**Background**

A large builder of packaging machines needs an industrial AC servo motor for its fast indexing axes. It reviews its suppliers every year and can change to any motor that fits its machines, so ours must go in without changes to flange, shaft, drive or cables. The need is 6,000 motors a year.

We are an ordinary motor maker, with machining, winding, grinding, balancing and test bays. Regular suppliers cover forgings, mouldings, sheet metal, castings, gears, rubber, extrusions, sintered parts, pressings, magnets and electronics.

**Goals**

- 2 kW at 5000 rpm; 4.74 Nm continuous at stall and 10.2 Nm peak.
- Rotor inertia of at most 0.0003 kg m².
- Cogging of at most 0.25 Nm, peak to peak.
- A radial load of 450 N at the middle of the shaft end, at 5000 rpm.
- 10,000 running hours at rated output without bearing service.

**Constraints**

- Drive: 230 V three-phase, 13 A continuous and 46 A peak, zero to peak. It reads 2000 lines a turn, an index and three commutation signals on 5 V, and a normally closed thermal contact.
- Mounting: IEC 60072-1 flange FF115, with a 95 mm pilot in a recess 3.5 mm deep and four 10 mm holes on a 115 mm circle. The bolts go in from the motor's side.
- Shaft end 19 x 40 mm, with a 6 mm key and an M6 centre thread.
- Cables end in M23 plugs, nine-way for power and seventeen-way for feedback. They may leave toward the shaft or the rear.
- With the connectors either way: at most 180 mm behind the mounting face and 100 mm above the shaft's axis. The body stays within 110 mm square.
- At most 5 kg.
- IP50, in 40 °C air. No holding brake.
- Direction of rotation to IEC 60034-8.

**Design reasoning**

**What the ratings ask for**

At 5000 rpm, 2 kW is 3.8 Nm, so the 4.74 Nm at stall sets the winding's current. Peak torque on 0.0003 kg m² gives 34,000 rad/s², which is what an indexing axis wants. A gear would add inertia and play, so the drive is direct. The side load sets the bearings, and heat in a closed motor decides much of the rest.

**Rotor diameter against length**

Torque grows with diameter squared times length, and inertia with the fourth power of diameter. I choose 50.2 mm over the magnets and a 50.8 mm stack. With its end rings this is about a steel cylinder 54.8 mm long: 0.85 kg and 0.00027 kg m². Its holes and gaps take off roughly what the rest of the shaft adds, so the rotor comes to about 0.00027.

A 60 mm rotor of equal torque would be shorter, but would have 1.43 times the inertia, 0.00039, and miss the limit. A 40 mm rotor would need an 80 mm stack. With the connectors turned back the motor would then reach 192 mm behind its face, against 180 allowed.

**Tooth coils for a 230 V drive**

With eight poles, a distributed winding in 24 slots would span 45 degrees, about 26 mm at each end, and its coils would cross. Twelve teeth with one coil each keep the end turns short and let a needle winder lay them.

Four coils of 27 turns make 108 a phase. With an estimated 0.69 mWb a pole and a winding factor of 0.866 they link 0.065 Wb. That gives 1.5 x 4 x 0.065 = 0.39 Nm/A cold. The magnets lose about 0.12% a degree, so at 110 °C it is about 0.35, and 13 A give only 4.5 Nm. At 5000 rpm the winding generates 167 V between lines, inside the drive's 230 V. At 46 A the hot constant would give 16 Nm, which leaves room for saturated iron at 10.2 Nm.

The stator's flux alternates at 333 Hz, so its 145 laminations are 0.35 mm M270-35A. The rotor sees nearly steady flux, and 0.5 mm M400-50A will do. Both come from progressive dies. Phases U, V and W start on successive teeth, which gives the standard direction of rotation.

**A smooth rotor that holds its magnets**

Twelve slots and eight poles cog every 15 degrees. The sixteen N42UH magnets therefore lie in two rows, the rear one turned by 7.5 degrees, so that the rows largely cancel. The same lamination serves both halves.

At 5000 rpm an 11.3 g magnet pulls outward with about 71 N, or 0.17 MPa on its bond. A 0.3 mm aramid band backs the adhesive and leaves a 0.6 mm running gap.

**Bearings for a load ahead of the flange**

The 450 N acts 37.5 mm ahead of the front bearing's middle, and the bearings stand 85.5 mm apart. The front one carries 450 x 123 / 85.5 = 650 N and the rear one about 200 N. A 6304, rated at 16 kN, would last some 50,000 h by fatigue, so grease sets the life. All bearings are ordered with high-temperature polyurea grease.

The front bearing locates the shaft between a shoulder and a circlip, which keeps the shaft end in place as the motor warms. The rear 6203 floats against a 105 N wave washer. Two fixed bearings would fight the aluminium frame, which grows more than the steel shaft.

**A tube between two castings**

One deep casting would save a joint. But 1.5 degrees of draft over 96 mm is 2.5 mm a side, and boring that away opens the porous inside of the wall. An extruded 6063-T6 tube needs only light boring and conducts heat better than die-cast alloy. Its corners are hollowed to a 9.6 mm radius about the mounting bolts, which leaves 2.8 mm of wall there.

The ends carry bearing seats, pockets, posts and a connector block. At 6,000 a year that suits die casting in A380, with 0.6 mm of stock on the machined faces. Spigots with 0.06 mm of play centre them, and one dowel each clocks them.

**Holding the stator when hot**

The tube is shrunk on the stack with 0.09 mm of interference. Aluminium outgrows steel by about 0.001 mm per degree on 90 mm, so the grip is gone near 108 °C. I expect the housing to reach about 110 °C at rated output. The potting resin therefore fills four pockets in the tube, 1.5 mm deep and 5 mm long. At peak torque each carries 56 N, about 7.5 MPa.

**An encoder that rides on the shaft**

At the track's 14.5 mm radius, 2000 lines are 46 µm apart, so the clearance of a main bearing would already disturb the signal. The disc gets its own hub and two small bearings. A body fixed in the housing would then put four bearings in line and strain the small ones. Instead the body rides on the shaft, and a 0.2 mm spring-steel tether only stops it from turning. Slots in the tether set the commutation.

The encoder runs at an estimated 96 to 118 °C, so its emitter is a metal-can type rated to 125 °C. A small board plug rated to 85 °C would fall 33 degrees short, so the eleven feedback leads are soldered to the board. Their FEP insulation stands 200 °C and the solder melts at 217 °C. A bead of heat-cured epoxy beside the joints takes the pull when the connector turns.

**Connectors, leads and dust**

Two bought M23 swivels turn through 180 degrees, outward, from the shaft end to the rear. Fixed sockets would serve one cable direction only. Phase and switch leads cross the bearing wall through two grommets and rise through silicone sleeves, with slack to twist.

O-rings seal the spigots and connector bases, and a sponge gasket the cover. IP50 asks for no shaft seal, so there is none to add drag and heat.

**Assembly and service**

The wound stack goes into the warmed tube and is potted. The rotor, already in its front shield, is guided in from the front and held by eight M4 screws. The rear housing, encoder, connectors and cover follow.

For service, four M3 screws free the cover. One hub screw, reached through the encoder's cap, and the tether's two M3 screws release the encoder whole. Its leads come with it, once the feedback connector's hood is off and their eleven contacts are pushed out of the insert.

**Check against the brief**

- Stall torque and power: stall is missed by calculation, with 4.5 Nm hot at 13 A against 4.74. The coils need 29 turns, if the winder's needle still passes, or the stack must grow. The 3.8 Nm at speed takes 11 A; heating in 40 °C air is to be tested. I expect about 130 °C in the winding, under a 150 °C thermal switch.
- Peak torque of 10.2 Nm at 46 A: to be tested.
- Drive and feedback signals: the 2000 lines, index, three commutation tracks and closed contact match, but their life in the heat isn't shown. The encoder's emitter is rated to 125 °C and its leads to 200 °C, against an estimated 118 °C at most. That heat must be worked out, the board's chips chosen for it, and both tested. Direction of rotation: met.
- Inertia: met, 0.00027 kg m² against 0.0003.
- Cogging: to be tested; estimated at 0.19 Nm.
- Radial load: met. The front bearing takes 650 N, and the shaft sees about 21 MPa of bending there, or some 60 at its notches, against about 400 in fatigue.
- 10,000 h: to be tested. The grease should last about 28,000 h at 100 °C, and half that for each 15 degrees more.
- Flange, shaft end, plugs and cable directions: met, with a 95 x 2.7 mm pilot, four 10 mm holes on 115 mm, a 19 x 40 mm end and M23 swivels. The cables' pin assignment must still be asked of the buyer.
- Size: met, with a 98.3 mm square body (limit 110), 89.5 mm above the axis (100), and 162.5 mm behind the face (180) with connectors to the rear. Halfway through their turn the connectors stand 11 mm outside the body.
- Mass: met, 4.3 kg against 5. No brake: met.
- IP50: to be tested.
- 6,000 a year: suits the dies and moulds chosen.

Some weak spots remain. The encoder may come within 7 degrees of its emitter's rating, and the type test must measure it. The front bearing's nitrile seals stand about 100 °C for long, and the housing may reach 110 °C, so they must change to fluoro-rubber. At rated heat the stator relies on the resin keys, whose fatigue strength when hot must be worked out before release; if it falls short, the pockets must be longer. Only its screws place the cover, and beside its stops the gasket bears on little more than 1 mm of rim, which must widen if dust gets by.

design.py (build123d, millimetres) builds the pieces and their assembly, and ends with product, the parts list, where each made piece names the folder of its shop programs. Its other words: bodies: what moves as one, the first standing still; joins: how the copies of a body hold; joints: a tree, each at 0 in the pose drawn; holds_by: the pair that keeps a setting, or hand, or load; flexible: thin and springy; stops: copies that meet at the end of a range; cables: drawn only; order: each copy with the way it comes from, and how far; show: about six seconds of the product at work; stands: false if it is held, hung or bolted down; mounted: what a wall, door or bench holds; in_place: wound, tied or threaded where it sits; yearly: how many are made in a year; spec: the ratings, loads, sizes and flows of such a product; drives: what moves each axis; tools: tool points with their payload. Part 1 of 2:

FILE: design.py
"""Low-inertia AC servo motor: 115 mm frame, 2 kW at 5000 rpm, twelve slots, eight poles, 2000-line encoder.


The shaft runs along x, and the mounting face lies at x = 0. Round pieces are built about their own z."""

from functools import cache
from math import cos, radians, sin, sqrt, tan

from build123d import *


# Frame, and the IEC 60072-1 flange FF115
FRAME, FLANGE_T, FLANGE_CORNER_R = 98.3, 9.4, 7
HALF = FRAME / 2
BOLT_CIRCLE, BOLT_HOLE_D = 115, 10
PILOT_D, PILOT_H, PILOT_BORE = 95, 2.7, 84
STOCK = 0.6  # on the machined faces of the castings
LEAD_IN = 0.5
ROTOR_PRESS, STATOR_SHRINK = 0.04, 0.09  # interference of the core on the shaft, and of the stack in the tube
TIE_NEAR, TIE_FAR = 26, 44.7  # M4 screws that hold the end castings
TIE_SCREW_L, TIE_THREAD_L, TIE_DRILL_L = 12, 10.5, 13
FRONT_DOWEL, REAR_DOWEL, DOWEL_D, DOWEL_L, DOWEL_DEPTH = (15, -45.8), (-18, -44.6), 3, 8, 4.5
DOWEL_CLEARANCE = 3.2  # in the castings: the spigot centres them, and the dowel only clocks them
SPIGOT_PLAY, O_RING_CORD, O_GROOVE_W, O_GROOVE_DEPTH = 0.06, 1.5, 2, 1.2
CENTRING_PLAY, CENTRING_CHAMFER = 0.3, 0.3  # of the collars and rims that centre a piece until its screws are in

# Metric threads: pitch, tap drill and clearance hole
PITCH = {2: 0.4, 2.5: 0.45, 3: 0.5, 4: 0.7, 6: 1}
TAP_DRILL = {2: 1.6, 2.5: 2.05, 3: 2.5, 4: 3.3, 6: 5}
CLEARANCE = {2: 2.4, 2.5: 2.9, 3: 3.4, 4: 4.5}

# Ball bearings: bore, inner ring's shoulder, outside, width
FRONT_BEARING = (20, 28, 52, 15)  # 6304
REAR_BEARING = (17, 24.4, 40, 12)  # 6203
ENCODER_BEARING = (12, 14.9, 21, 5)  # 6801
FRONT_BEARING_X, REAR_BEARING_X = 10, 97
SEAL_T, SEAL_RECESS = 1, 1.3
SHOULDER_X = FRONT_BEARING_X + FRONT_BEARING[3]
CIRCLIP_T, CIRCLIP_GROOVE_D, CIRCLIP_GROOVE_W, CIRCLIP_ANGLE = 2, 55, 2.15, -25  # DIN 472, 52 mm
SNAP_RING = (19.2, 23.4, 1.2)  # groove, outside, thickness

# Front shield
HUB_FACE_X, HUB_R, HUB_END_X, HUB_LIP_R = -1.5, 29.7, 27.5, 22.5
PAD_X, PAD_W, POCKET_FLOOR_X, SHIELD_WALL = 0.4, 20, 19.5, 3
SCREW_SEAT_X, SCREW_NOTCH_R = 5.8, 3.8
EJECTOR_D, EJECTOR_R, EJECTOR_GAP = 6.5, 36.3, 10.4
FRONT_SPIGOT_L, FRONT_GROOVE_X = 7, 12

# Housing tube
TUBE_END_X = 105
TUBE_L = TUBE_END_X - FLANGE_T
RIB_EDGE, RELIEF_AT, RELIEF_R = 30.1, 31, 9.6
GROOVE_FROM, GROOVE_AT, GROOVE_TO, GROOVE_DEPTH = 11.4, 18, 22, 3
EXTRUDED_BORE, FRONT_BORE, STATOR_BORE = 88, 89, 90
ANCHORS, ANCHOR_X, ANCHOR_W, ANCHOR_D, ANCHOR_DEPTH = 4, 91.5, 5, 16, 1.5  # pockets that key the potting
ANCHOR_R = (STATOR_BORE - ANCHOR_D) / 2 + ANCHOR_DEPTH
LABEL_W, LABEL_H, LABEL_R, LABEL_T, LABEL_X = 35, 19.5, 3, 0.15, 83.5

# Rear housing, measured from its face on the tube
REAR_L, REAR_FOOT_T, BLOCK_HALF = 33.9, 4, 36.1
REAR_SPIGOT_L, REAR_GROOVE_Z, REAR_HUB_L = 5, -3.2, 9
WALL_FRONT_Z, WALL_BACK_Z, SPRING_SEAT_Z = 5.5, 9, 6  # bearing wall
WINDOW_Y, WINDOW_D, GROMMET_BORE = 27, 10, 6.5  # lead windows
POST_X, POST_Z = 30, 10.5  # tether posts
EARTH_AT, EARTH_Z, LUG_T, LUG_L, LUG_WIRE_Z = (0, 35), 13, 0.8, 12, 2
EARTH_WASHER = (4.3, 9, 0.5)  # DIN 137, pressed flat
LEAD_HOLE_D, LEAD_HOLE_DEPTH = 13, 9
SLEEVE_BORE, SLEEVE_D, SLEEVE_L, SLEEVE_DEPTH = 11, 13.5, 16, 6  # round the leads in the swivel

# Rear cover
COVER_T = 1.5
GASKET_T, COVER_STOP_H, COVER_STOP_D = 1.5, 1, 5.4  # the cover seats on four stops, and squeezes the sponge by a third
COVER_X = TUBE_END_X + REAR_L + COVER_STOP_H
DOME_R, DOME_H, DOME_EDGE_R, DOME_ROOT_R = 29.3, 6.6, 5.5, 1.5
UPPER_SCREW_X, UPPER_SCREW_Y, LOWER_SCREW_X, LOWER_SCREW_Y = 31.5, 37, 43, -22.8
COVER_SCREW_L, COVER_THREAD_L, COVER_DRILL_L = 10, 9.5, 11.5
COVER_RELIEF_L = 3  # the stops are counterbored, so that each screw stretches over 1.5 diameters

# M23 swivel connectors, measured from the middle of their seat
SWIVEL_X, SWIVEL_Y, SWIVEL_RANGE = 122.5, 20.4, 180
BASE_W, BASE_T, BASE_H, BASE_SCREW_GAP = 27.5, 4, 12.8, 22
BASE_THREAD_L, BASE_DRILL_L = 5, 5.8
BASE_RECESS_D, BASE_RECESS_DEPTH, BASE_COLLAR_L = 15, 1.8, 1.5  # the base's centring collar and its recess
ELBOW_R, ELBOW_AXIS_Z, ELBOW_FRONT, ELBOW_TOP = 13, 26.2, 22, 40.3
HOOD_SCREW_X, HOOD_SCREW_Z, HOOD_THREAD_L = 10, 37.5, 11.5
SIGNAL_FLOOR, SIGNAL_SHROUD_D = 10, 16.8
BARREL_L, BARREL_BORE, BARREL_TAIL, PIN_TAIL, PIN_TIP = 18, 19.6, 6, 7, 15

# Shaft: IEC 60072-1 end 19 x 40, DIN 6885 key, and a DIN 332 centre hole M6 without its counterbore
SHAFT_D, SHAFT_L = 19, 40
KEY_W, KEY_L, KEYWAY_DEPTH, KEYWAY_L, KEY_ANGLE = 6, 25, 3.5, 35, 212
CENTRE_THREAD_L, CENTRE_DRILL_L, CENTRE_CONE_D = 16, 21, 9.6
COLLAR_D, CORE_SEAT_D, REAR_SHOULDER_D, NECK_D, STUB_D = 27, 24, 22, 14, 8
BEARING_FIT, STUB_PLAY, KEY_FIT = 0.01, 0.02, 0.03  # m5 seats, f6 stub, P9 keyway
KEYWAY_W = KEY_W - KEY_FIT
STUB_THREAD_L, STUB_DRILL_L, STUB_CONE_D = 9, 12, 5

# Stator
STACK_X, STACK_L, STATOR_LAMINATIONS = 38, 50.8, 145
STATOR_LAMINATION_T = STACK_L / STATOR_LAMINATIONS  # 0.35 mm strip
STACK_END_X = STACK_X + STACK_L
SLOTS, AIR_BORE, TOOTH_W, SHOE_R, YOKE_R, SLOT_MOUTH = 12, 52, 7, 27.5, 39.5, 2.6
SLOT_PITCH = 360 / SLOTS
PEG_R, PEG_D, WELD_NOTCH_D, WELD_NOTCHES, WELD_NOTCH_ANGLE = 42.2, 2, 1.6, 4, 6
LINER_T, LINER_BEND_R, LINER_LIP, LINER_OVERHANG = 0.2, 0.3, 2.2, 1
LINER_L = STACK_L + 2 * LINER_OVERHANG
WIRE_D, WIRE_STOCK_D = 1.22, 1.2
WIRE_PITCH, LAYER_TURNS = 1.28, (9, 8, 7, 3)  # the upper layers stop short of the slot's mouth, and leave a lane for the winder's needle
LAYER_PITCH = WIRE_PITCH * sin(radians(60))  # each layer lies in the grooves of the one below
COIL_OUTER_R, COIL_HALF_W, SADDLE_H = 38.65, 4.33, 0.5
CROSSOVER_RISES, CLIMB_RISES = (0, 1.2, 2.5, 2.8), (1, 1.7, 3.9)  # of each layer's rear turns, and of the turn that climbs to the next layer
LEAD_H, LEAD_BEND_R, LEAD_JOG, LEAD_RETURN_H = 15, 2.5, 1.7, 9.3
FINISH_AT, FINISH_RUN_H = (28.6, -3), 12  # the finish runs inward over the end turns, to where its link begins
FRONT_POTTING_H, REAR_POTTING_H = 9, 10
SWITCH_SIZE, SWITCH_R, SWITCH_H, SWITCH_ANGLE, SWITCH_LEAD_GAP = (9, 4.5, 3), 32.5, 11.5, 105, 2.5
POWER_WIRE_D, SIGNAL_WIRE_D = 2.2, 0.8

# Rotor
POLES, MAGNET_ROWS, MAGNET_W, MAGNET_SEAT_R, MAGNET_R, NIB_H = 8, 2, 16.2, 21, 25.1, 0.8
ROW_SKEW = 7.5  # the rear row and its half of the core are turned by half a cogging period, so that the rows' cogging cancels
ROTOR_LAMINATIONS = 100
ROTOR_LAMINATION_T = STACK_L / ROTOR_LAMINATIONS  # 0.5 mm strip
ROW_LAMINATIONS = ROTOR_LAMINATIONS // MAGNET_ROWS
CORE_HOLE_D, CORE_HOLE_R = 4, 16.3
BAND_T, BALANCE_D, BALANCE_T = 0.3, 2 * MAGNET_R, 2
WAVE_WASHER = (33, 39.6, 0.45, 2.4)  # bore, outside, strip, height as drawn in its gap of 2; free, it is 5 high

# Encoder, measured from the front of its body
TETHER_T, TETHER_STEP, TETHER_BEND_R, TETHER_W, TETHER_KNEE, TETHER_TIP = 0.2, 3.5, 1.2, 22, 24, 35
TETHER_HOLE_D, TETHER_COLLAR_L, TETHER_SLOT_L, TETHER_CORNER_R = 19, 1, 6, 3
TETHER_SCREW_X, TETHER_SCREW_Y = 10.5, 7.5
TETHER_SEAT_D, TETHER_ROOM = 31, 1  # beyond its seat the body stands back, so that the wings can flex
ENCODER_X = TUBE_END_X + POST_Z + TETHER_STEP + TETHER_T
ENCODER_D, ENCODER_L, ENCODER_LIP, ENCODER_LIP_D, ENCODER_CUP_D = 46, 16, 1.5, 16.5, 36
ENCODER_BODY_D, ENCODER_RIM_H = 48.5, 1.2  # the rim stands round the board and centres it
GLUE_GAP = 0.03  # for the retaining compound round the bearings
ENCODER_FLOOR = ENCODER_LIP + 2 * ENCODER_BEARING[3]
DISC_BORE, DISC_D, DISC_T, DISC_Z, TRACK_R = 12, 33, 1, 13.5, 14.5
HUB_START, HUB_FLOOR, HUB_END = -1, 12.5, 15.5
HUB_RING = (11.4, 14, 1)  # groove, outside, thickness
SHAFT_END_X = ENCODER_X + HUB_FLOOR
EMITTER_CAN_D, EMITTER_FLANGE_D, EMITTER_LEG_GAP = 4.7, 5.4, 2.54  # TO-46 can with a lens, its index tab cropped
EMITTER_D, EMITTER_BORE, EMITTER_SEAT_Z = 4.8, 6, 7
EMITTER_PAD_GAP, EMITTER_WAY_D, EMITTER_WAY_R = 1.27, 2.5, 20.5
PAD_RELIEF_W, PAD_RELIEF_DEPTH = 4, 1  # a notch in the board's seat keeps the emitter's pads and their track off the earthed body
BOARD_T, BOARD_HOLE_D = 1.6, 12
BOARD_SCREW_HOLE_D, BOARD_SCREW_R, BOARD_SCREW_ANGLES = 2.2, 20.3, (45, 135, 225, 315)
SMALL_THREAD_L, SMALL_DRILL_L = 5.5, 7
LEAD_PAD_PITCH, LEAD_PAD_Y = 1.25, 18  # the feedback leads are soldered on, as small plugs don't stand the heat
CAP_H, CAP_WALL, CAP_HOLE_D = 6, 1.2, 8
CAP_DOORWAY = [(7.6, 0), (7.3, 2.5), (-7.3, 2.5), (-7.6, 0)]  # for the feedback leads


def spun(point, angle):
    """A point (x, y, ...) turned about the origin."""
    x, y, *rest = point
    c, s = cos(radians(angle)), sin(radians(angle))
    return (x * c - y * s, x * s + y * c, *rest)


def mirrored(half):
    """An outline from its right half."""
    return half + [(-x, *rest) for x, *rest in reversed(half)]


def corner_arc(before, corner, after, radius):
    """Start, middle and end of the arc that rounds a corner."""
    back, ahead = (before - corner).normalized(), (after - corner).normalized()
    half_angle = radians(back.get_angle(ahead)) / 2
    reach = radius / tan(half_angle)
    middle = corner + (back + ahead).normalized() * (radius / sin(half_angle) - radius)
    return corner + back * reach, middle, corner + ahead * reach


def outline(corners, plane=Plane.XY):
    """A sketch through corners (x, y) or (x, y, radius)."""
    points = [Vector(c[0], c[1]) for c in corners]
    arcs = [
        corner_arc(points[k - 1], points[k], points[(k + 1) % len(points)], c[2]) if len(c) > 2 else (points[k],)
        for k, c in enumerate(corners)
    ]
    with BuildSketch(plane) as sketch:
        with BuildLine():
            for k, arc in enumerate(arcs):
                Line(arcs[k - 1][-1], arc[0])
                if len(arc) > 1:
                    ThreePointArc(*arc)
        make_face()
    return sketch.sketch


def half_section(corners):
    """A sketch through (radius, z), to be revolved about z."""
    return outline(corners, Plane.XZ)


def ring_section(bore, outside, start, end):
    return half_section([(bore / 2, start), (outside / 2, start), (outside / 2, end), (bore / 2, end)])


def collar_flank(hole_d, length):
    """Corners (radius, z) of a collar that centres in a hole, from its chamfered tip to its root at z = 0."""
    r = (hole_d - CENTRING_PLAY) / 2
    return [(r - CENTRING_CHAMFER, -length), (r, CENTRING_CHAMFER - length), (r, 0)]


def hole_section(d, depth):
    """A blind hole that enters at z = 0 and ends in the drill's point."""
    return half_section([(0, 0), (d / 2, 0), (d / 2, -depth), (0, -depth - 0.18 * d)])


def blind_hole(d, depth):
    with BuildPart() as hole:
        revolve(hole_section(d, depth), Axis.Z)
    return hole.part


def tapped_hole(d, thread_length, drill_length):
    with BuildPart() as hole:
        revolve(hole_section(TAP_DRILL[d], drill_length), Axis.Z)
        Cylinder(d / 2, thread_length, align=DOWN)
    return hole.part


def level(z):
    return Plane.XY.offset(z)


def underside(points, z):
    """Places on a face that looks toward -z."""
    return [Pos(x, y, z) * Rot(180, 0, 0) for x, y in points]


UP = (Align.CENTER, Align.CENTER, Align.MIN)
DOWN = (Align.CENTER, Align.CENTER, Align.MAX)
QUARTERS = (0, 90, 180, 270)
FRONT_TIES = [spun((side * TIE_NEAR, TIE_FAR), angle) for angle in QUARTERS for side in (1, -1)]
REAR_TIES = mirrored([(TIE_NEAR, -TIE_FAR), (TIE_FAR, TIE_NEAR)])
COVER_SCREWS = mirrored([(LOWER_SCREW_X, LOWER_SCREW_Y), (UPPER_SCREW_X, UPPER_SCREW_Y)])
BASE_SCREWS = [spun((BASE_SCREW_GAP / 2, BASE_SCREW_GAP / 2), angle) for angle in QUARTERS]
BOARD_SCREWS = [spun((BOARD_SCREW_R, 0), angle) for angle in BOARD_SCREW_ANGLES]
TETHER_SCREWS = mirrored([(TETHER_SCREW_X, -TETHER_SCREW_Y), (TETHER_SCREW_X, TETHER_SCREW_Y)])
POSTS = [(POST_X, 0), (-POST_X, 0)]
WINDOWS = [(SWIVEL_Y, WINDOW_Y), (-SWIVEL_Y, WINDOW_Y)]

# One corner of the frame, relieved for the mounting bolt and its key
CORNER_RELIEF = [
    (HALF, RIB_EDGE, 0.8), (HALF - 3.5, RELIEF_AT, 3), (RELIEF_AT, RELIEF_AT, RELIEF_R),
    (RELIEF_AT, HALF - 3.5, 3), (RIB_EDGE, HALF, 0.8),
]

# Right half of the rear housing: its body at the foot and at the rim, and the encoder chamber at the rim
REAR_BODY_FRONT = [
    (20.8, -48.8, 1.5), (21.4, -40.5, 3), (33, -31, 3), (48, -29.8, 1), (48.8, -27.5, 2),
    (48.8, -17.5), (47.9, -14.5), (48.8, -11.5), (48.8, 11.5), (47.9, 14.5), (48.8, 17.5),
    (48.8, 21, 1.2), (40, 21.6, 2.5), (35.8, 31, 3), (35.8, 50.1, 1.5),
]
REAR_BODY_BACK = [
    (17.8, -47.2, 1.5), (20.4, -39.5, 3), (32, -29.5, 3), (45.5, -27.8, 1.5), (47.3, -23, 4),
    (47.3, -14.8), (47.2, -14.5), (47.3, -14.2), (47.3, 14.2), (47.2, 14.5), (47.3, 14.8),
    (47.3, 17.8, 1.5), (39.2, 20, 2.5), (35.3, 30.5, 3), (35.3, 49.6, 1.5),
]
CHAMBER = [
    (15.5, -44.2, 3), (17.7, -37.7, 3), (30.5, -26.4, 3), (38.8, -25.3, 2), (38.8, -19.2, 2.5), (44.2, -18, 2),
    (44.2, 15.2, 2), (36.8, 17.3, 3), (32.6, 28.5, 3), (27.3, 32, 3), (27.3, 44.6, 3),
    (14, 44.6, 2), (11.4, 42, 2), (7.4, 42, 2), (4.8, 44.6, 2),  # a rib keeps the connector's inner screw holes blind
]
LOBE_CORES = [(43.4, -24.2, 6, 22), (44.8, 15.6, 3, 6), (*REAR_DOWEL, 3, 6)]  # x, y, diameter, depth; the last is drilled out for the dowel
BLOCK_CORE = [(8.8, 47.4, 0.8), (28.8, 36.4, 1.2), (28.8, 47.4, 1.5)]
COVER_OUTLINE = mirrored([
    (17.3, -46.4, 2), (20, -39.2, 3), (31.8, -29.2, 3), (45.3, -27.5, 2), (47, -23, 4),
    (47, 17.5, 2), (39, 19.7, 3), (35, 30.4, 3), (35, 47.4, 2),
])
NOTCH = COVER_STOP_D / 2 + 0.1  # the gasket runs inside the screws
GASKET_OUTLINE = mirrored([
    *COVER_OUTLINE[:3], (LOWER_SCREW_X - NOTCH, -28.1, 0.5), (LOWER_SCREW_X - NOTCH, LOWER_SCREW_Y + NOTCH, 2.5), (47, LOWER_SCREW_Y + NOTCH, 0.5),
    *COVER_OUTLINE[5:8], (35, UPPER_SCREW_Y - NOTCH, 0.5), (UPPER_SCREW_X - NOTCH, UPPER_SCREW_Y - NOTCH, 2.5),
    (UPPER_SCREW_X - NOTCH, UPPER_SCREW_Y + NOTCH, 2.5), (35, UPPER_SCREW_Y + NOTCH, 0.5), COVER_OUTLINE[8],
])
GASKET_OPENING = mirrored([
    (14.8, -43.2, 3), (17.2, -37.3, 3), (30.3, -26, 3), (37, -25.1, 2), (37, -16.8, 4), (43.7, -16.8, 2),
    (43.7, 14.9, 2), (36.5, 17, 3), (32.3, 28, 3), (25.5, 31.3, 3), (25.5, 44.1, 3),
])


# ---------------------------------------------------------------- Housing

def shield_pad():
    """One of the four pads that tie the bearing hub to the pilot, along +x."""
    flank = [(PAD_W / 2 + 1.2, POCKET_FLOOR_X + 2), (PAD_W / 2 - 0.1, HUB_FACE_X)]
    with BuildPart() as pad:
        revolve(half_section([
            (HUB_R - 1, PAD_X - 0.8), (HUB_R + 1.6, PAD_X - 0.8), (HUB_R + 1.9, PAD_X), (PILOT_BORE / 2 + 0.6, PAD_X),
            (PILOT_BORE / 2 + 0.6, POCKET_FLOOR_X + 1), (HUB_R - 1, POCKET_FLOOR_X + 1),
        ]), Axis.Z)
        extrude(outline(mirrored(flank), Plane.YZ), HALF, mode=Mode.INTERSECT)
        with Locations((EJECTOR_R, 0, PAD_X)), GridLocations(0, EJECTOR_GAP, 1, 2):
            Cylinder(EJECTOR_D / 2, 0.4, mode=Mode.SUBTRACT)
    return pad.part


def pad_core():
    mouth = POCKET_FLOOR_X + SHIELD_WALL + 1
    with BuildPart() as core:
        with BuildSketch(level(mouth)):
            RectangleRounded(9, 15, 2.5)
        extrude(amount=PAD_X + SHIELD_WALL - mouth, taper=2)
        fillet(core.edges().group_by(Axis.Z)[0], 1)
    return core.part


def screw_notches():
    """The seats of two front screws on one side of the flange, and the pilot's reliefs beside them."""
    wall = TIE_NEAR + SCREW_NOTCH_R + 0.25
    slope = TIE_NEAR + TIE_FAR - (wall - TIE_NEAR) * sqrt(2)
    beyond = HALF + 3
    seat = [(slope - beyond, beyond), (wall, slope - wall, wall - TIE_NEAR), (wall, HALF - 1.2, 2), (wall + 5, beyond)]
    relief = [spun((0, 49.5), -21), spun((0, 44.7, 1.2), -23.5), spun((0, 45, 30), -30.2), spun((0, 44.7, 1.2), -37), spun((0, 49.5), -39.5)]
    with BuildPart() as notches:
        extrude(outline(seat, level(-STOCK - 0.2)), SCREW_SEAT_X + STOCK + 0.2, taper=2)
        extrude(outline(relief, level(-PILOT_H - 1)), PILOT_H + 1 - STOCK, taper=4)
        mirror(about=Plane.YZ)
    return notches.part


@cache
def front_shield_casting():
    seat_r, spigot_r = FRONT_BEARING[2] / 2, FRONT_BORE / 2
    back, spigot_end, floor_back = FLANGE_T + STOCK, FLANGE_T + FRONT_SPIGOT_L, POCKET_FLOOR_X + SHIELD_WALL
    with BuildPart() as casting:
        with BuildSketch(level(back)):
            RectangleRounded(FRAME, FRAME, FLANGE_CORNER_R)
        extrude(amount=-(FLANGE_T + 2 * STOCK), taper=1)
        # Pilot, spigot and hub
        revolve(half_section([
            (0, -PILOT_H - STOCK), (PILOT_D / 2 + 0.45, -PILOT_H - STOCK), (PILOT_D / 2 + STOCK, 0),
            (spigot_r + 0.65, back - 1), (spigot_r + 0.4, spigot_end), (spigot_r - 0.8, spigot_end),
            (spigot_r - 1, floor_back, 2.5), (HUB_R + 0.8, floor_back, 0.8), (HUB_R + 0.6, HUB_END_X, 1.5), (0, HUB_END_X),
        ]), Axis.Z)
        # Bearing bore, and the trough round the hub
        revolve(half_section([
            (0, -PILOT_H - 1), (PILOT_BORE / 2 + 0.05, -PILOT_H - 1), (PILOT_BORE / 2 - 0.7, POCKET_FLOOR_X, 1.2),
            (HUB_R + 3, POCKET_FLOOR_X, 3), (HUB_R, HUB_FACE_X, 0.6), (seat_r - 0.3, HUB_FACE_X),
            (seat_r - 0.8, SHOULDER_X - STOCK, 0.8), (HUB_LIP_R + 0.2, SHOULDER_X - STOCK), (HUB_LIP_R, HUB_END_X), (0, HUB_END_X),
        ]), Axis.Z, mode=Mode.SUBTRACT)
        with PolarLocations(0, 4, 45):
            add(shield_pad())
        # The pads are cored from behind
        with PolarLocations(EJECTOR_R - 0.2, 4, 45):
            add(pad_core(), mode=Mode.SUBTRACT)
        with PolarLocations(0, 4):
            add(screw_notches(), mode=Mode.SUBTRACT)
        # The flange is cored where the tube covers it
        with BuildSketch(level(back)):
            for middle, reach in ((0, 13.5), (45, 9)):
                with PolarLocations(0, 4, middle):
                    SlotArc(Edge.make_circle(spigot_r + 1.9, start_angle=-reach, end_angle=reach), 2.2)
        extrude(amount=-6.5, taper=3, mode=Mode.SUBTRACT)
        with Locations((0, 0, back)), PolarLocations(BOLT_CIRCLE / 2, 4, 45):
            Cone(BOLT_HOLE_D / 2 - 0.25, BOLT_HOLE_D / 2 - 0.8, back + STOCK, align=DOWN, mode=Mode.SUBTRACT)
    return casting.part


def make_front_shield():
    seat_r, spigot_r, spigot_end = FRONT_BEARING[2] / 2, (FRONT_BORE - SPIGOT_PLAY) / 2, FLANGE_T + FRONT_SPIGOT_L
    with BuildPart() as shield:
        add(front_shield_casting())
        # Mounting face and pilot
        revolve(half_section([
            (HUB_R, -5), (HUB_R, -PILOT_H), (PILOT_D / 2 - 0.3, -PILOT_H), (PILOT_D / 2, 0.3 - PILOT_H), (PILOT_D / 2, 0), (FRAME, 0), (FRAME, -5),
        ]), Axis.Z, mode=Mode.SUBTRACT)
        # Bearing seat and circlip groove
        revolve(half_section([
            (0, HUB_FACE_X), (seat_r + LEAD_IN, HUB_FACE_X), (seat_r, HUB_FACE_X + 1), (seat_r, SHOULDER_X), (0, SHOULDER_X),
        ]), Axis.Z, mode=Mode.SUBTRACT)
        revolve(ring_section(0, CIRCLIP_GROOVE_D, FRONT_BEARING_X - CIRCLIP_GROOVE_W, FRONT_BEARING_X), Axis.Z, mode=Mode.SUBTRACT)
        # Back face, spigot and O-ring groove
        revolve(half_section([
            (FRAME, FLANGE_T), (spigot_r, FLANGE_T), (spigot_r, spigot_end - 1), (spigot_r - LEAD_IN, spigot_end), (FRAME, spigot_end),
        ]), Axis.Z, mode=Mode.SUBTRACT)
        revolve(ring_section(FRONT_BORE - 2 * O_GROOVE_DEPTH, FRAME, FRONT_GROOVE_X, FRONT_GROOVE_X + O_GROOVE_W), Axis.Z, mode=Mode.SUBTRACT)
        with PolarLocations(BOLT_CIRCLE / 2, 4, 45):
            Hole(BOLT_HOLE_D / 2)
        with Locations(*FRONT_TIES):
            Hole(CLEARANCE[4] / 2)
        with Locations((*FRONT_DOWEL, FLANGE_T)):
            add(blind_hole(DOWEL_CLEARANCE, DOWEL_DEPTH), mode=Mode.SUBTRACT)
    return shield.part


def tube_outline():
    groove = [(HALF, GROOVE_FROM, 1.5), (HALF - GROOVE_DEPTH, GROOVE_AT, 1.5), (HALF, GROOVE_TO, 1)]
    upper = groove + CORNER_RELIEF
    return mirrored([(x, -y, r) for x, y, r in reversed(upper)] + upper)


def make_housing_tube():
    shoulder = STACK_X - FLANGE_T
    with BuildPart() as tube:
        extrude(outline(tube_outline()), TUBE_L)
        # Front register, and the stator's seat behind its shoulder
        revolve(half_section([
            (0, 0), (FRONT_BORE / 2 + LEAD_IN, 0), (FRONT_BORE / 2, 1), (FRONT_BORE / 2, shoulder), (STATOR_BORE / 2, shoulder),
            (STATOR_BORE / 2, TUBE_L - 1), (STATOR_BORE / 2 + LEAD_IN, TUBE_L), (0, TUBE_L),
        ]), Axis.Z, mode=Mode.SUBTRACT)
        with Locations((0, 0, ANCHOR_X - FLANGE_T)), PolarLocations(ANCHOR_R, ANCHORS):
            Cylinder(ANCHOR_D / 2, ANCHOR_W, align=UP, mode=Mode.SUBTRACT)
        with Locations(*underside(FRONT_TIES, 0), *[Pos(x, y, TUBE_L) for x, y in REAR_TIES]):
            add(tapped_hole(4, TIE_THREAD_L, TIE_DRILL_L), mode=Mode.SUBTRACT)
        with Locations(*underside([FRONT_DOWEL], 0), Pos(*REAR_DOWEL, TUBE_L)):
            add(blind_hole(DOWEL_D, DOWEL_DEPTH), mode=Mode.SUBTRACT)
    return tube.part


@cache
def rear_housing_casting():
    seat_r, spigot_r = REAR_BEARING[2] / 2, STATOR_BORE / 2
    foot = [(x, -y, r) for x, y, r in reversed(CORNER_RELIEF)] + CORNER_RELIEF[:2] + [(BLOCK_HALF, RELIEF_AT, 4), (BLOCK_HALF, HALF + 1.2, 1.5)]
    with BuildPart() as casting:
        loft([outline(mirrored(REAR_BODY_FRONT), level(REAR_FOOT_T)), outline(mirrored(REAR_BODY_BACK), level(REAR_L))], ruled=True)
        # Encoder chamber
        extrude(outline(mirrored(CHAMBER), level(REAR_L)), WALL_BACK_Z - REAR_L, taper=1.5, mode=Mode.SUBTRACT)
        fillet(casting.edges().filter_by(Plane.XY).filter_by_position(Axis.Z, WALL_BACK_Z - 0.1, WALL_BACK_Z + 0.1), 1)
        extrude(outline(mirrored(foot), level(-STOCK)), REAR_FOOT_T + STOCK, taper=1.5)
        # Spigot, bearing hub and the trough for the winding's leads
        revolve(half_section([
            (0, -REAR_HUB_L), (seat_r + 5, -REAR_HUB_L), (seat_r + 5, -REAR_SPIGOT_L), (spigot_r + 0.4, -REAR_SPIGOT_L), (spigot_r + STOCK, 0), (0, 0),
        ]), Axis.Z)
        revolve(half_section([
            (seat_r + 3.5, -REAR_HUB_L - 1), (seat_r + 4, WALL_FRONT_Z, 1.5), (spigot_r - 3.5, WALL_FRONT_Z, 1), (spigot_r - 2.2, -REAR_HUB_L - 1),
        ]), Axis.Z, mode=Mode.SUBTRACT)
        revolve(half_section([
            (0, -REAR_HUB_L), (seat_r - 0.35, -REAR_HUB_L), (seat_r - 0.75, SPRING_SEAT_Z - STOCK, 0.8), (seat_r - 4, SPRING_SEAT_Z - STOCK),
            (seat_r - 5.2, SPRING_SEAT_Z + 0.3, 1), (NECK_D / 2 + 1.2, SPRING_SEAT_Z + 0.3), (NECK_D / 2 + 1, WALL_BACK_Z), (0, WALL_BACK_Z),
        ]), Axis.Z, mode=Mode.SUBTRACT)
        # Ribs across the trough; the wide ones back the tether's posts and the earth boss
        with BuildSketch(level(WALL_FRONT_Z + 0.5)):
            with PolarLocations(32.5, 3, 0, 270):
                Rectangle(21, 7.5)
            with PolarLocations(32.5, 2, 240, 120):
                Rectangle(21, 3)
        extrude(amount=-3, taper=5)
        # The solid lobes are cored from the joint face
        for x, y, d, depth in LOBE_CORES:
            with Locations((x, y, -STOCK), (-x, y, -STOCK)):
                Cone(d / 2, d / 2 - depth * tan(radians(2.2)), depth, align=UP, mode=Mode.SUBTRACT)
        for core in (BLOCK_CORE, mirrored(BLOCK_CORE)[len(BLOCK_CORE):]):
            extrude(outline(core, level(-STOCK)), 7, taper=2.5, mode=Mode.SUBTRACT)
        # Tether posts and earth boss
        for spots, d, top in ((POSTS, 9, POST_Z), ([EARTH_AT], 9.5, EARTH_Z)):
            with Locations(*[(x, y, WALL_BACK_Z) for x, y in spots]):
                Cone(d / 2, d / 2 - 0.25, top + STOCK - WALL_BACK_Z, align=UP)
        with Locations(*[(x, y, REAR_L) for x, y in COVER_SCREWS]):
            Cone(COVER_STOP_D / 2, COVER_STOP_D / 2 - 0.1, COVER_STOP_H + STOCK, align=UP)
    return casting.part


def make_rear_housing():
    seat_r, spigot_r = REAR_BEARING[2] / 2, (STATOR_BORE - SPIGOT_PLAY) / 2
    seats = [Plane((side * SWIVEL_Y, HALF, SWIVEL_X - TUBE_END_X), x_dir=(1, 0, 0), z_dir=(0, 1, 0)) for side in (1, -1)]
    with BuildPart() as housing:
        add(rear_housing_casting())
        # Joint face, spigot and O-ring groove
        revolve(half_section([
            (FRAME, 0), (spigot_r, 0), (spigot_r, 1 - REAR_SPIGOT_L), (spigot_r - LEAD_IN, -REAR_SPIGOT_L), (FRAME, -REAR_SPIGOT_L),
        ]), Axis.Z, mode=Mode.SUBTRACT)
        revolve(ring_section(STATOR_BORE - 2 * O_GROOVE_DEPTH, FRAME, REAR_GROOVE_Z, REAR_GROOVE_Z + O_GROOVE_W), Axis.Z, mode=Mode.SUBTRACT)
        # Seat of the floating bearing
        revolve(half_section([
            (0, -REAR_HUB_L), (seat_r + LEAD_IN, -REAR_HUB_L), (seat_r, 1 - REAR_HUB_L), (seat_r, SPRING_SEAT_Z), (0, SPRING_SEAT_Z),
        ]), Axis.Z, mode=Mode.SUBTRACT)
        # Cover stops and connector face
        split(bisect_by=level(REAR_L + COVER_STOP_H), keep=Keep.BOTTOM)
        split(bisect_by=seats[0], keep=Keep.BOTTOM)
        with Locations(*REAR_TIES):
            Cylinder(CLEARANCE[4] / 2, REAR_FOOT_T, align=UP, mode=Mode.SUBTRACT)
        with Locations(*[(x, y, REAR_L + COVER_STOP_H) for x, y in COVER_SCREWS]):
            add(tapped_hole(3, COVER_THREAD_L, COVER_DRILL_L), mode=Mode.SUBTRACT)
            Cylinder(CLEARANCE[3] / 2, COVER_RELIEF_L, align=DOWN, mode=Mode.SUBTRACT)
        for spots, thread, top in ((POSTS, 3, POST_Z), ([EARTH_AT], 4, EARTH_Z)):
            with Locations(*[(x, y, top) for x, y in spots]):
                Cylinder(5, 1, align=UP, mode=Mode.SUBTRACT)
                Cylinder(thread / 2, top, align=DOWN, mode=Mode.SUBTRACT)
        with Locations(*[(x, y, WALL_BACK_Z) for x, y in WINDOWS]):
            Cylinder(WINDOW_D / 2, WALL_BACK_Z, align=DOWN, mode=Mode.SUBTRACT)
        with Locations(*underside([REAR_DOWEL], 0)):
            add(blind_hole(DOWEL_CLEARANCE, DOWEL_DEPTH), mode=Mode.SUBTRACT)
        with Locations(*seats):
            Cylinder(LEAD_HOLE_D / 2, LEAD_HOLE_DEPTH, align=DOWN, mode=Mode.SUBTRACT)
            Cylinder(BASE_RECESS_D / 2, BASE_RECESS_DEPTH, align=DOWN, mode=Mode.SUBTRACT)
            with Locations(*BASE_SCREWS):
                add(tapped_hole(2.5, BASE_THREAD_L, BASE_DRILL_L), mode=Mode.SUBTRACT)
    return housing.part


def dome_line(under):
    """Corners (radius, z, rounding) of the cover's dome, at a depth under its outer face."""
    wall_angle = 78
    lean, shift = DOME_H / tan(radians(wall_angle)), under * tan(radians(wall_angle / 2))
    return [
        (DOME_R - shift, COVER_T - under, DOME_ROOT_R + under),
        (DOME_R - lean - shift, COVER_T + DOME_H - under, DOME_EDGE_R - under),
        (0, COVER_T + DOME_H - under),
    ]


def make_rear_cover():
    with BuildPart() as cover:
        revolve(half_section([(FRAME, COVER_T), *dome_line(0), *reversed(dome_line(COVER_T)), (FRAME, 0)]), Axis.Z)
        extrude(outline(COVER_OUTLINE), 2 * DOME_H, mode=Mode.INTERSECT)
        with Locations(*COVER_SCREWS):
            Hole(CLEARANCE[3] / 2)
    return cover.part


def make_cover_gasket():
    with BuildPart() as gasket:
        extrude(outline(GASKET_OUTLINE), GASKET_T)
        extrude(outline(GASKET_OPENING), GASKET_T, mode=Mode.SUBTRACT)
    return gasket.part


def make_warning_label():
    with BuildPart() as label:
        with BuildSketch():
            RectangleRounded(LABEL_W, LABEL_H, LABEL_R)
        extrude(amount=LABEL_T)
    return label.part


# ---------------------------------------------------------------- Shaft and bearings

# Steps of the shaft from its front end: diameter, and the x at which it ends
SHAFT_STEPS = [
    (SHAFT_D, 0),
    (FRONT_BEARING[0] + BEARING_FIT, SHOULDER_X),
    (COLLAR_D, STACK_X - BALANCE_T),
    (CORE_SEAT_D + ROTOR_PRESS, STACK_END_X + BALANCE_T + 1.2),
    (REAR_SHOULDER_D, REAR_BEARING_X),
    (REAR_BEARING[0] + BEARING_FIT, REAR_BEARING_X + REAR_BEARING[3] + 1),
    (NECK_D, ENCODER_X - 3),
    (STUB_D - STUB_PLAY, SHAFT_END_X),
]
SHAFT_CHAMFER = 0.3


def shaft_profile():
    """Corners (radius, x) along the shaft, with a lead-in on every step."""
    corners, start = [], -SHAFT_L
    diameters = [0] + [d for d, _ in SHAFT_STEPS] + [0]
    for before, (d, end), after in zip(diameters, SHAFT_STEPS, diameters[2:]):
        r, c = d / 2, SHAFT_CHAMFER
        if 0 < d - before < 4 * c:
            corners.append((r, start + 2 * c))
        else:
            corners += [(r - c, start), (r, start + c)] if d > before else [(r, start)]
        corners += [(r, end - c), (r - c, end)] if d > after else [(r, end)]
        start = end
    return corners


def make_shaft():
    groove_d, _, ring_t = SNAP_RING
    with BuildPart() as shaft:
        revolve(half_section([(0, -SHAFT_L), *shaft_profile(), (0, SHAFT_END_X)]), Axis.Z)
        revolve(ring_section(groove_d, COLLAR_D, FRONT_BEARING_X - ring_t - 0.1, FRONT_BEARING_X), Axis.Z, mode=Mode.SUBTRACT)
        with BuildSketch(Plane.YZ.offset(SHAFT_D / 2 - KEYWAY_DEPTH)):
            with Locations((0, -SHAFT_L)):
                SlotOverall(2 * KEYWAY_L, KEYWAY_W, rotation=90)
        extrude(amount=KEY_W, mode=Mode.SUBTRACT)
        with Locations(*underside([(0, 0)], -SHAFT_L)):
            add(tapped_hole(6, CENTRE_THREAD_L, CENTRE_DRILL_L), mode=Mode.SUBTRACT)
            Cone(0, CENTRE_CONE_D / 2, CENTRE_CONE_D / 2 / tan(radians(30)), align=DOWN, mode=Mode.SUBTRACT)
        with Locations((0, 0, SHAFT_END_X)):
            add(tapped_hole(4, STUB_THREAD_L, STUB_DRILL_L), mode=Mode.SUBTRACT)
            Cone(0, STUB_CONE_D / 2, STUB_CONE_D / 2 / tan(radians(30)), align=DOWN, mode=Mode.SUBTRACT)
    return shaft.part


def make_key():
    with BuildPart() as key:
        Box(KEY_W, KEY_W, KEY_L, align=UP)
        chamfer(key.edges(), 0.25)
    return key.part


def make_ring(bore, outside, width):
    with BuildPart() as ring:
        revolve(ring_section(bore, outside, 0, width), Axis.Z)
    return ring.part


def ball_row(bearing, play=0):
    """The room that the balls and their cage sweep; it locks the two rings together along the shaft."""
    bore, _, outside, width = bearing
    with BuildPart() as row, Locations((0, 0, width / 2)):
        Torus((bore + outside) / 4, 0.145 * (outside - bore) + play)
    return row.part


def make_inner_ring(bearing):
    bore, shoulder, _, width = bearing
    with BuildPart() as ring:
        revolve(ring_section(bore, shoulder, 0, width), Axis.Z)
        chamfer(ring.edges().filter_by(GeomType.CIRCLE).group_by(SortBy.RADIUS)[0], width / 20)
        add(ball_row(bearing, 0.02), mode=Mode.SUBTRACT)
    return ring.part


def seal_diameter(bearing):
    bore, _, outside, _ = bearing
    return outside - (outside - bore) / 4


def make_outer_ring(bearing, recess=0.3):
    _, shoulder, outside, width = bearing
    with BuildPart() as ring:
        revolve(ring_section(shoulder + 0.2, outside, 0, width), Axis.Z)
        chamfer(ring.edges().filter_by(GeomType.CIRCLE).group_by(SortBy.RADIUS)[-1], width / 20)
        add(ball_row(bearing))
        with Locations((0, 0, 0), (0, 0, width)):
            Cylinder(seal_diameter(bearing) / 2, 2 * recess, mode=Mode.SUBTRACT)
    return ring.part


def make_circlip():
    """Internal ring as it sits in its groove, with its gap toward +y."""
    lug_angle, lug_r = 24, 23.6
    with BuildPart() as clip:
        with BuildSketch():
            Circle(CIRCLIP_GROOVE_D / 2)
            with Locations((0, 1)):
                Circle(CIRCLIP_GROOVE_D / 2 - 3.7, mode=Mode.SUBTRACT)
            Polygon((0, 0), spun((0, 40), -lug_angle), spun((0, 40), lug_angle), align=None, mode=Mode.SUBTRACT)
            with PolarLocations(lug_r, 2, 90 - lug_angle, 4 * lug_angle):
                RectangleRounded(6.4, 6.4, 2)
                Circle(1.25, mode=Mode.SUBTRACT)
        extrude(amount=CIRCLIP_T)
    return clip.part


def make_snap_ring(groove, outside, thickness):
    with BuildPart() as ring:
        revolve(ring_section(groove, outside, 0, thickness), Axis.Z, 345)
    return ring.part


def make_wave_washer():
    bore, outside, strip, height = WAVE_WASHER
    waves, swing = 3, (height - strip) / 2
    rims = [
        Edge.make_spline([spun((d / 2, 0, swing * cos(radians(waves * a)) - strip / 2), a) for a in range(0, 360, 10)], periodic=True)
        for d in (bore, outside)
    ]
    with BuildPart() as washer:
        add(Solid.extrude(Face.make_surface_from_curves(*rims), (0, 0, strip)))
    return washer.part


# ---------------------------------------------------------------- Connectors

# Contact places as seen from the mouth
POWER_PINS = {"A": (-6, -0.6), "B": (-3, 4.9), "C": (3, 4.9), "D": (6, -0.6)}
POWER_SPARES = [(0, 0), (0, -3.7), (0, -7.2), (-3.3, -6), (3.3, -6)]
SIGNAL_PLACES = {
    **{n: spun((0, 5.9), -(n - 0.5) * 360 / 11) for n in range(1, 12)},
    **{n: spun((0, 2.9), -(n - 12) * 72) for n in range(12, 17)},
    17: (0, 0),
}
SIGNAL_PINS = {n: place for n, place in SIGNAL_PLACES.items() if n not in (7, 11, 12)}


def make_connector_base():
    with BuildPart() as base:
        revolve(half_section([(0, BASE_T), (16.2, BASE_T), (13.6, 9.7), (12.4, 10.2), (12.4, BASE_H), (0, BASE_H)]), Axis.Z)
        with BuildSketch(level(BASE_T)):
            Rectangle(BASE_W - 0.2, BASE_W - 0.2)
        extrude(amount=BASE_H, taper=6, mode=Mode.INTERSECT)
        with Locations(*BASE_SCREWS):
            Cylinder(2.9, BASE_H, align=UP, mode=Mode.SUBTRACT)
        with BuildSketch():
            RectangleRounded(BASE_W, BASE_W, 2.5)
            with Locations(*BASE_SCREWS):
                Circle(CLEARANCE[2.5] / 2, mode=Mode.SUBTRACT)
        extrude(amount=BASE_T)
        # Swivel bore with its undercut, the track of the stop lug and the groove of the seal
        revolve(half_section([
            (0, 0), (LEAD_HOLE_D / 2, 0), (LEAD_HOLE_D / 2, 4.2), (10.8, 4.2), (10.8, 6), (10.05, 6), (10.05, BASE_H), (0, BASE_H),
        ]), Axis.Z, mode=Mode.SUBTRACT)
        with BuildSketch(level(2.6)):
            SlotArc(Edge.make_circle(9, start_angle=0, end_angle=SWIVEL_RANGE), 2.05)
        extrude(amount=2, mode=Mode.SUBTRACT)
        revolve(ring_section(15.5, 19.5, 0, O_GROOVE_DEPTH), Axis.Z, mode=Mode.SUBTRACT)
        # Centring collar
        revolve(half_section([(LEAD_HOLE_D / 2, 0), (LEAD_HOLE_D / 2, -BASE_COLLAR_L), *collar_flank(BASE_RECESS_D, BASE_COLLAR_L)]), Axis.Z)
    return base.part


@cache
def elbow_shell():
    """The right-angle shell, with its mouth toward -x, before it is parted into elbow and hood."""
    front, collar_r, spine_r = Plane.YZ.offset(-ELBOW_FRONT), ELBOW_R - 0.3, 4.8
    ridge = lambda top: mirrored([(8.6, ELBOW_AXIS_Z + 9.4), (4.5, top)])
    with BuildPart() as shell:
        with BuildSketch(front), Locations((0, ELBOW_AXIS_Z)):
            Circle(ELBOW_R)
        extrude(amount=ELBOW_FRONT + ELBOW_R + 1)
        loft([outline(ridge(ELBOW_TOP - 1), front), outline(ridge(ELBOW_TOP - 0.1), Plane.YZ.offset(HOOD_SCREW_X))])
        # Two facets clear the rear screws of the base
        plan = [(-ELBOW_FRONT, -14), (4.3, -14), (13.5, -4.8), (13.5, 4.8), (4.3, 14), (-ELBOW_FRONT, 14)]
        extrude(outline(plan), ELBOW_TOP, mode=Mode.INTERSECT)
        # Collar, and the spine that takes the hood's screw
        with Locations((0, 0, BASE_H)):
            Cylinder(collar_r, ELBOW_AXIS_Z - BASE_H, align=UP)
        with Locations((HOOD_SCREW_X, 0, BASE_H + 0.3)):
            Cylinder(spine_r, ELBOW_TOP - BASE_H - 0.3, align=UP)
        # Grip pads, and the studs on the collar
        with BuildSketch(Plane.XZ):
            with Locations((-10.8, ELBOW_AXIS_Z - 0.4)):
                RectangleRounded(6.6, 8.6, 1.8)
            with Locations((0.5, 19.3)):
                Circle(1.7)
        extrude(amount=ELBOW_R + 0.5, both=True)
        # Way for the leads
        with BuildSketch(front), Locations((0, ELBOW_AXIS_Z)):
            Circle(10)
        extrude(amount=ELBOW_FRONT + 5, mode=Mode.SUBTRACT)
        Cylinder(7.4, ELBOW_AXIS_Z + 4, align=UP, mode=Mode.SUBTRACT)
    return shell.part


ELBOW_SEAM = Plane(origin=(0, 0, 24.4), x_dir=(0, 1, 0), z_dir=(-sin(radians(40)), 0, cos(radians(40))))


def make_connector_elbow():
    with BuildPart() as elbow:
        add(elbow_shell())
        split(bisect_by=ELBOW_SEAM, keep=Keep.BOTTOM)
        # Spigot with its bead and the stop lug
        revolve(half_section([
            (7.4, 4.3), (10.7, 4.3), (10.7, 5.95), (10, 5.95), (10, BASE_H), (7.4, BASE_H),
        ]), Axis.Z)
        with Locations((-9, 0, 2.8)):
            Cylinder(1, 2, align=UP)
        with Locations((HOOD_SCREW_X, 0, HOOD_SCREW_Z)):
            Cylinder(1.25, HOOD_THREAD_L, align=DOWN, mode=Mode.SUBTRACT)
    return elbow.part


def make_connector_hood():
    with BuildPart() as hood:
        add(elbow_shell())
        split(bisect_by=ELBOW_SEAM, keep=Keep.TOP)
        with Locations((HOOD_SCREW_X, 0, ELBOW_TOP)):
            CounterBoreHole(CLEARANCE[2.5] / 2, 2.8, ELBOW_TOP - HOOD_SCREW_Z)
    return hood.part


def make_barrel(thread_turns):
    """The M23 x 1 barrel; its thread is drawn as rings."""
    root, crest, start = 10.9, 11.5, 5.8
    thread = [corner for k in range(thread_turns) for corner in ((root, start + k), (crest, start + k + 0.4), (crest, start + k + 0.55))]
    with BuildPart() as barrel:
        revolve(half_section([
            (8.5, -BARREL_TAIL), (9.7, -BARREL_TAIL), (10, 0.6 - BARREL_TAIL), (10, 0), (ELBOW_R - 0.2, 0), (ELBOW_R - 0.4, 0.3), (11.1, 0.3),
            (11.1, 2.8), (crest, 3), (crest, 4.3), (10.7, 4.5), (10.7, start - 0.3), *thread, (root, start + thread_turns),
            (10.6, start + thread_turns + 0.3), (10.6, BARREL_L - 0.3), (10.3, BARREL_L), (BARREL_BORE / 2, BARREL_L), (BARREL_BORE / 2, 1), (8.5, 1),
        ]), Axis.Z)
        # Three flats let a quarter-turn plug pass over the thread
        with Locations((0, 0, start)), PolarLocations(root + 1.05, 3, 15):
            Box(2, 8, BARREL_L, align=UP, mode=Mode.SUBTRACT)
    return barrel.part


def make_power_insert():
    floor, cup_r = 9, 8.7
    with BuildPart() as insert:
        revolve(half_section([
            (0, -BARREL_TAIL), (8.5, -BARREL_TAIL), (8.5, 1), (BARREL_BORE / 2, 1), (BARREL_BORE / 2, BARREL_L - 0.5),
            (cup_r, BARREL_L - 0.5), (cup_r, floor), (0, floor),
        ]), Axis.Z)
        # Creepage ribs between the contacts, and collars round the spare cavities
        with BuildSketch(level(floor)):
            for angle in (30, 90, 150, 215, 325):
                with PolarLocations(5.8, 1, angle):
                    Rectangle(6.4, 0.6)
            Circle(2.9)
            Circle(2.3, mode=Mode.SUBTRACT)
            with Locations(*POWER_SPARES):
                Circle(1.4)
        extrude(amount=2)
        # Keys for the plug
        with Locations((0, 0, floor)), PolarLocations(cup_r, 4, 15, 200):
            Box(1.4, 1.6, BARREL_L - floor - 1, align=UP)
        with Locations(*POWER_PINS.values()):
            Hole(1)
        with Locations(*POWER_SPARES):
            Hole(0.75)
    return insert.part

def make_feedback_insert():
    floor, shroud_r = SIGNAL_FLOOR, SIGNAL_SHROUD_D / 2
    with BuildPart() as insert:
        revolve(half_section([
            (0, -BARREL_TAIL), (8.5, -BARREL_TAIL), (8.5, 1), (BARREL_BORE / 2, 1), (BARREL_BORE / 2, floor),
            (shroud_r, floor), (shroud_r, BARREL_L - 1.5), (0, BARREL_L - 1.5),
        ]), Axis.Z)
        with BuildSketch(level(floor)):
            Circle(6.6)
            with Locations(*[SIGNAL_PLACES[n] for n in range(1, 12)]):
                Circle(1.6)
        extrude(amount=BARREL_L, mode=Mode.SUBTRACT)
        with Locations(*SIGNAL_PLACES.values()):
            Hole(0.5)
    return insert.part


def make_pin(d):
    with BuildPart() as pin:
        revolve(half_section([(0, -PIN_TAIL), (d / 2, -PIN_TAIL), (d / 2, PIN_TIP, 0.4 * d), (0, PIN_TIP)]), Axis.Z)
    return pin.part


# ---------------------------------------------------------------- Fasteners and seals

def make_cap_screw(length):
    """ISO 4762 M4."""
    with BuildPart() as screw:
        revolve(half_section([(0, -length), (1.55, -length), (2, 0.5 - length), (2, 0), (3.5, 0), (3.5, 3.6), (3.15, 4), (0, 4)]), Axis.Z)
        with BuildSketch(level(4)):
            RegularPolygon(1.5, 6, major_radius=False)
        extrude(amount=-2.2, mode=Mode.SUBTRACT)
    return screw.part


def make_pan_screw(d, length):
    """ISO 7045."""
    head_d, head_h = {2: (4, 1.6), 2.5: (5, 2.1), 3: (5.6, 2.4), 4: (8, 3.1)}[d]
    with BuildPart() as screw:
        revolve(half_section([
            (0, -length), (0.38 * d, -length), (d / 2, 0.12 * d - length), (d / 2, 0), (head_d / 2, 0),
            (head_d / 2, head_h, 0.55 * head_h), (0, head_h),
        ]), Axis.Z)
        with BuildSketch(level(head_h)):
            Rectangle(d, d / 4)
            Rectangle(d / 4, d)
        extrude(amount=-0.6 * head_h, mode=Mode.SUBTRACT)
    return screw.part


def make_dowel():
    with BuildPart() as dowel:
        Cylinder(DOWEL_D / 2, DOWEL_L, align=UP)
        chamfer(dowel.edges().filter_by(GeomType.CIRCLE), 0.3)
    return dowel.part


def make_o_ring(bore):
    with BuildPart() as ring:
        Torus((bore + O_RING_CORD) / 2, O_RING_CORD / 2)
    return ring.part


# ---------------------------------------------------------------- Stator

WELD_NOTCH_PLACES = [spun((STATOR_BORE / 2, 0), WELD_NOTCH_ANGLE + k * 360 / WELD_NOTCHES) for k in range(WELD_NOTCHES)]


def slot_outline():
    """One slot about +x: its mouth, the shoe, the tooth's flank and the yoke."""
    half_pitch = radians(SLOT_PITCH / 2)
    shoe_tip = (SHOE_R * sin(half_pitch) - SLOT_MOUTH / 2) / cos(half_pitch)
    on_tooth = [(SHOE_R, shoe_tip, 0.3), (SHOE_R, TOOTH_W / 2, 0.4), (YOKE_R, TOOTH_W / 2, 0.4)]
    side = [(AIR_BORE / 2 - 1.5, -SLOT_MOUTH / 2, 0.5), *[spun(corner, -SLOT_PITCH / 2) for corner in on_tooth]]
    return [*side, (YOKE_R / cos(half_pitch), 0, 0.4), *[(x, -y, r) for x, y, r in reversed(side)]]


def make_stator_lamination():
    with BuildPart() as lamination:
        with BuildSketch():
            Circle((STATOR_BORE + STATOR_SHRINK) / 2)
            Circle(AIR_BORE / 2, mode=Mode.SUBTRACT)
            with PolarLocations(0, SLOTS, SLOT_PITCH / 2):
                add(outline(slot_outline()), mode=Mode.SUBTRACT)
            with PolarLocations(PEG_R, SLOTS):
                Circle(PEG_D / 2, mode=Mode.SUBTRACT)
            with Locations(*WELD_NOTCH_PLACES):
                Circle(WELD_NOTCH_D / 2, mode=Mode.SUBTRACT)
        extrude(amount=STATOR_LAMINATION_T)
    return lamination.part


def liner_line(inset):
    """Corners of the slot liner, at a depth under the face that lies on the iron."""
    radius = LINER_BEND_R + LINER_T - inset
    on_tooth = [
        (SHOE_R + inset, TOOTH_W / 2 + LINER_LIP), (SHOE_R + inset, TOOTH_W / 2 + inset, radius), (YOKE_R - inset, TOOTH_W / 2 + inset, radius),
    ]
    side = [spun(corner, -SLOT_PITCH / 2) for corner in on_tooth]
    return [*side, ((YOKE_R - inset) / cos(radians(SLOT_PITCH / 2)), 0, radius), *[(x, -y, *r) for x, y, *r in reversed(side)]]


def make_slot_liner():
    with BuildPart() as liner:
        extrude(outline(liner_line(0) + liner_line(LINER_T)[::-1]), LINER_L)
    return liner.part


def make_tooth_insulator():
    """The saddle for a coil's end turns, between the liners' ends on the tooth that lies along +x."""
    wall, play, crown = 1, 0.1, SADDLE_H + COIL_HALF_W - WIRE_D / 2
    saddle_r, inner, outer = TOOTH_W / 2 - play, SHOE_R - play, YOKE_R + play
    with BuildPart() as insulator:
        with BuildSketch(Plane.YZ.offset(inner - wall / 2)):
            with Locations((0, crown - saddle_r - 2)):
                SlotCenterToCenter(4, 2 * saddle_r, rotation=90)
                SlotCenterToCenter(4, 2 * (saddle_r - wall), rotation=90, mode=Mode.SUBTRACT)
            Rectangle(20, 10, align=(Align.CENTER, Align.MIN), mode=Mode.INTERSECT)
        extrude(amount=outer - inner + wall)
        # Cheeks that keep the turns on the saddle
        for x, foot_w, top_w, height in ((inner - 0.6, 12, 7, 6.6), (outer + 0.6, 7.4, 5.6, 7.2)):
            with BuildSketch(), Locations((x, 0)):
                Rectangle(1.2, foot_w)
            with BuildSketch(level(height)), Locations((x, 0)):
                Rectangle(0.9, top_w)
            loft()
        # Foot with its peg in the yoke
        with BuildSketch(), Locations((PEG_R - 0.4, 0)):
            Rectangle(4, 5)
        extrude(amount=1.2, taper=2)
        with Locations((PEG_R, 0, 0)):
            Cylinder((PEG_D - 0.1) / 2, 1.9, align=DOWN)
        chamfer(insulator.edges().sort_by(Axis.Z)[0], 0.3)
    return insulator.part


def coil_path():
    """The wire from its start to its finish: end points and arcs (start, middle, end), joined by straight runs.

    The turns step sideways at the rear, where each layer rises a little to cross the one below.
    """
    legs = [
        (COIL_OUTER_R - WIRE_PITCH * (turns - 0.5 - row if layer % 2 else row), side * (COIL_HALF_W + layer * LAYER_PITCH), layer)
        for layer, turns in enumerate(LAYER_TURNS) for row in range(turns) for side in (1, -1)
    ]
    x, y, _ = legs[0]
    knee = LINER_OVERHANG + 1
    # The start steps out past the upper layers, and back in to keep its distance from the rear housing
    steps = [(0, LEAD_H), (0, LEAD_RETURN_H + LEAD_JOG), (LEAD_JOG, LEAD_RETURN_H), (LEAD_JOG, knee + LEAD_JOG), (0, knee), (0, -STACK_L)]
    lead = [Vector(x + out, y, STACK_L + height) for out, height in steps]
    path = [(lead[0],), *[corner_arc(*corners, LEAD_BEND_R) for corners in zip(lead, lead[1:], lead[2:])]]
    for k, (a, b) in enumerate(zip(legs, legs[1:])):
        rise = CROSSOVER_RISES[a[2]] if a[2] == b[2] else CLIMB_RISES[a[2]]
        z, outward = (STACK_L + SADDLE_H + rise, 1) if k % 2 else (-SADDLE_H, -1)
        start, end = Vector(a[0], a[1], z), Vector(b[0], b[1], z)
        path.append((start, (start + end) / 2 + Vector(0, 0, outward * (end - start).length / 2), end))
    last, run = legs[-1][:2], STACK_L + FINISH_RUN_H
    tail = [Vector(*last, 0), Vector(*last, run), Vector(*FINISH_AT, run), Vector(*FINISH_AT, STACK_L + LEAD_H)]
    return [*path, *[corner_arc(*corners, LEAD_BEND_R) for corners in zip(tail, tail[1:], tail[2:])], (tail[-1],)]


def make_coil():
    path = coil_path()
    with BuildPart() as coil:
        with BuildLine():
            for before, arc in zip(path, path[1:]):
                Line(before[-1], arc[0])
                if len(arc) > 1:
                    ThreePointArc(*arc)
        with BuildSketch(Plane(path[0][0])):
            Circle(WIRE_D / 2)
        sweep()
    return coil.part


def coil_room():
    """What one coil, its ends and its two insulators take up in the resin."""
    front, rear = -SADDLE_H, STACK_L + SADDLE_H + max(CLIMB_RISES) + 0.5
    (start,), *_, (finish, *_), _, _ = coil_path()
    with BuildPart() as room:
        for layer, turns in enumerate(LAYER_TURNS):
            inner, half_w = COIL_OUTER_R - (turns + 1) * WIRE_PITCH, COIL_HALF_W + layer * LAYER_PITCH + WIRE_PITCH / 2 + 0.1
            with BuildSketch(Plane.YZ.offset(inner)), Locations((0, (front + rear) / 2)):
                SlotCenterToCenter(rear - front, 2 * half_w, rotation=90)
            extrude(amount=YOKE_R + 1.4 - inner)
        with Locations((PEG_R - 0.4, 0, STACK_L / 2)):
            Box(4.8, 5.2, STACK_L + 2.6)
        with BuildSketch(level(STACK_L)):
            with Locations((start.X + LEAD_JOG / 2, start.Y)):
                SlotCenterToCenter(LEAD_JOG, WIRE_D + 0.1)
            with Locations((finish.X, finish.Y)):
                Circle(WIRE_D / 2 + 0.35)
        extrude(amount=LEAD_H)
    return room.part
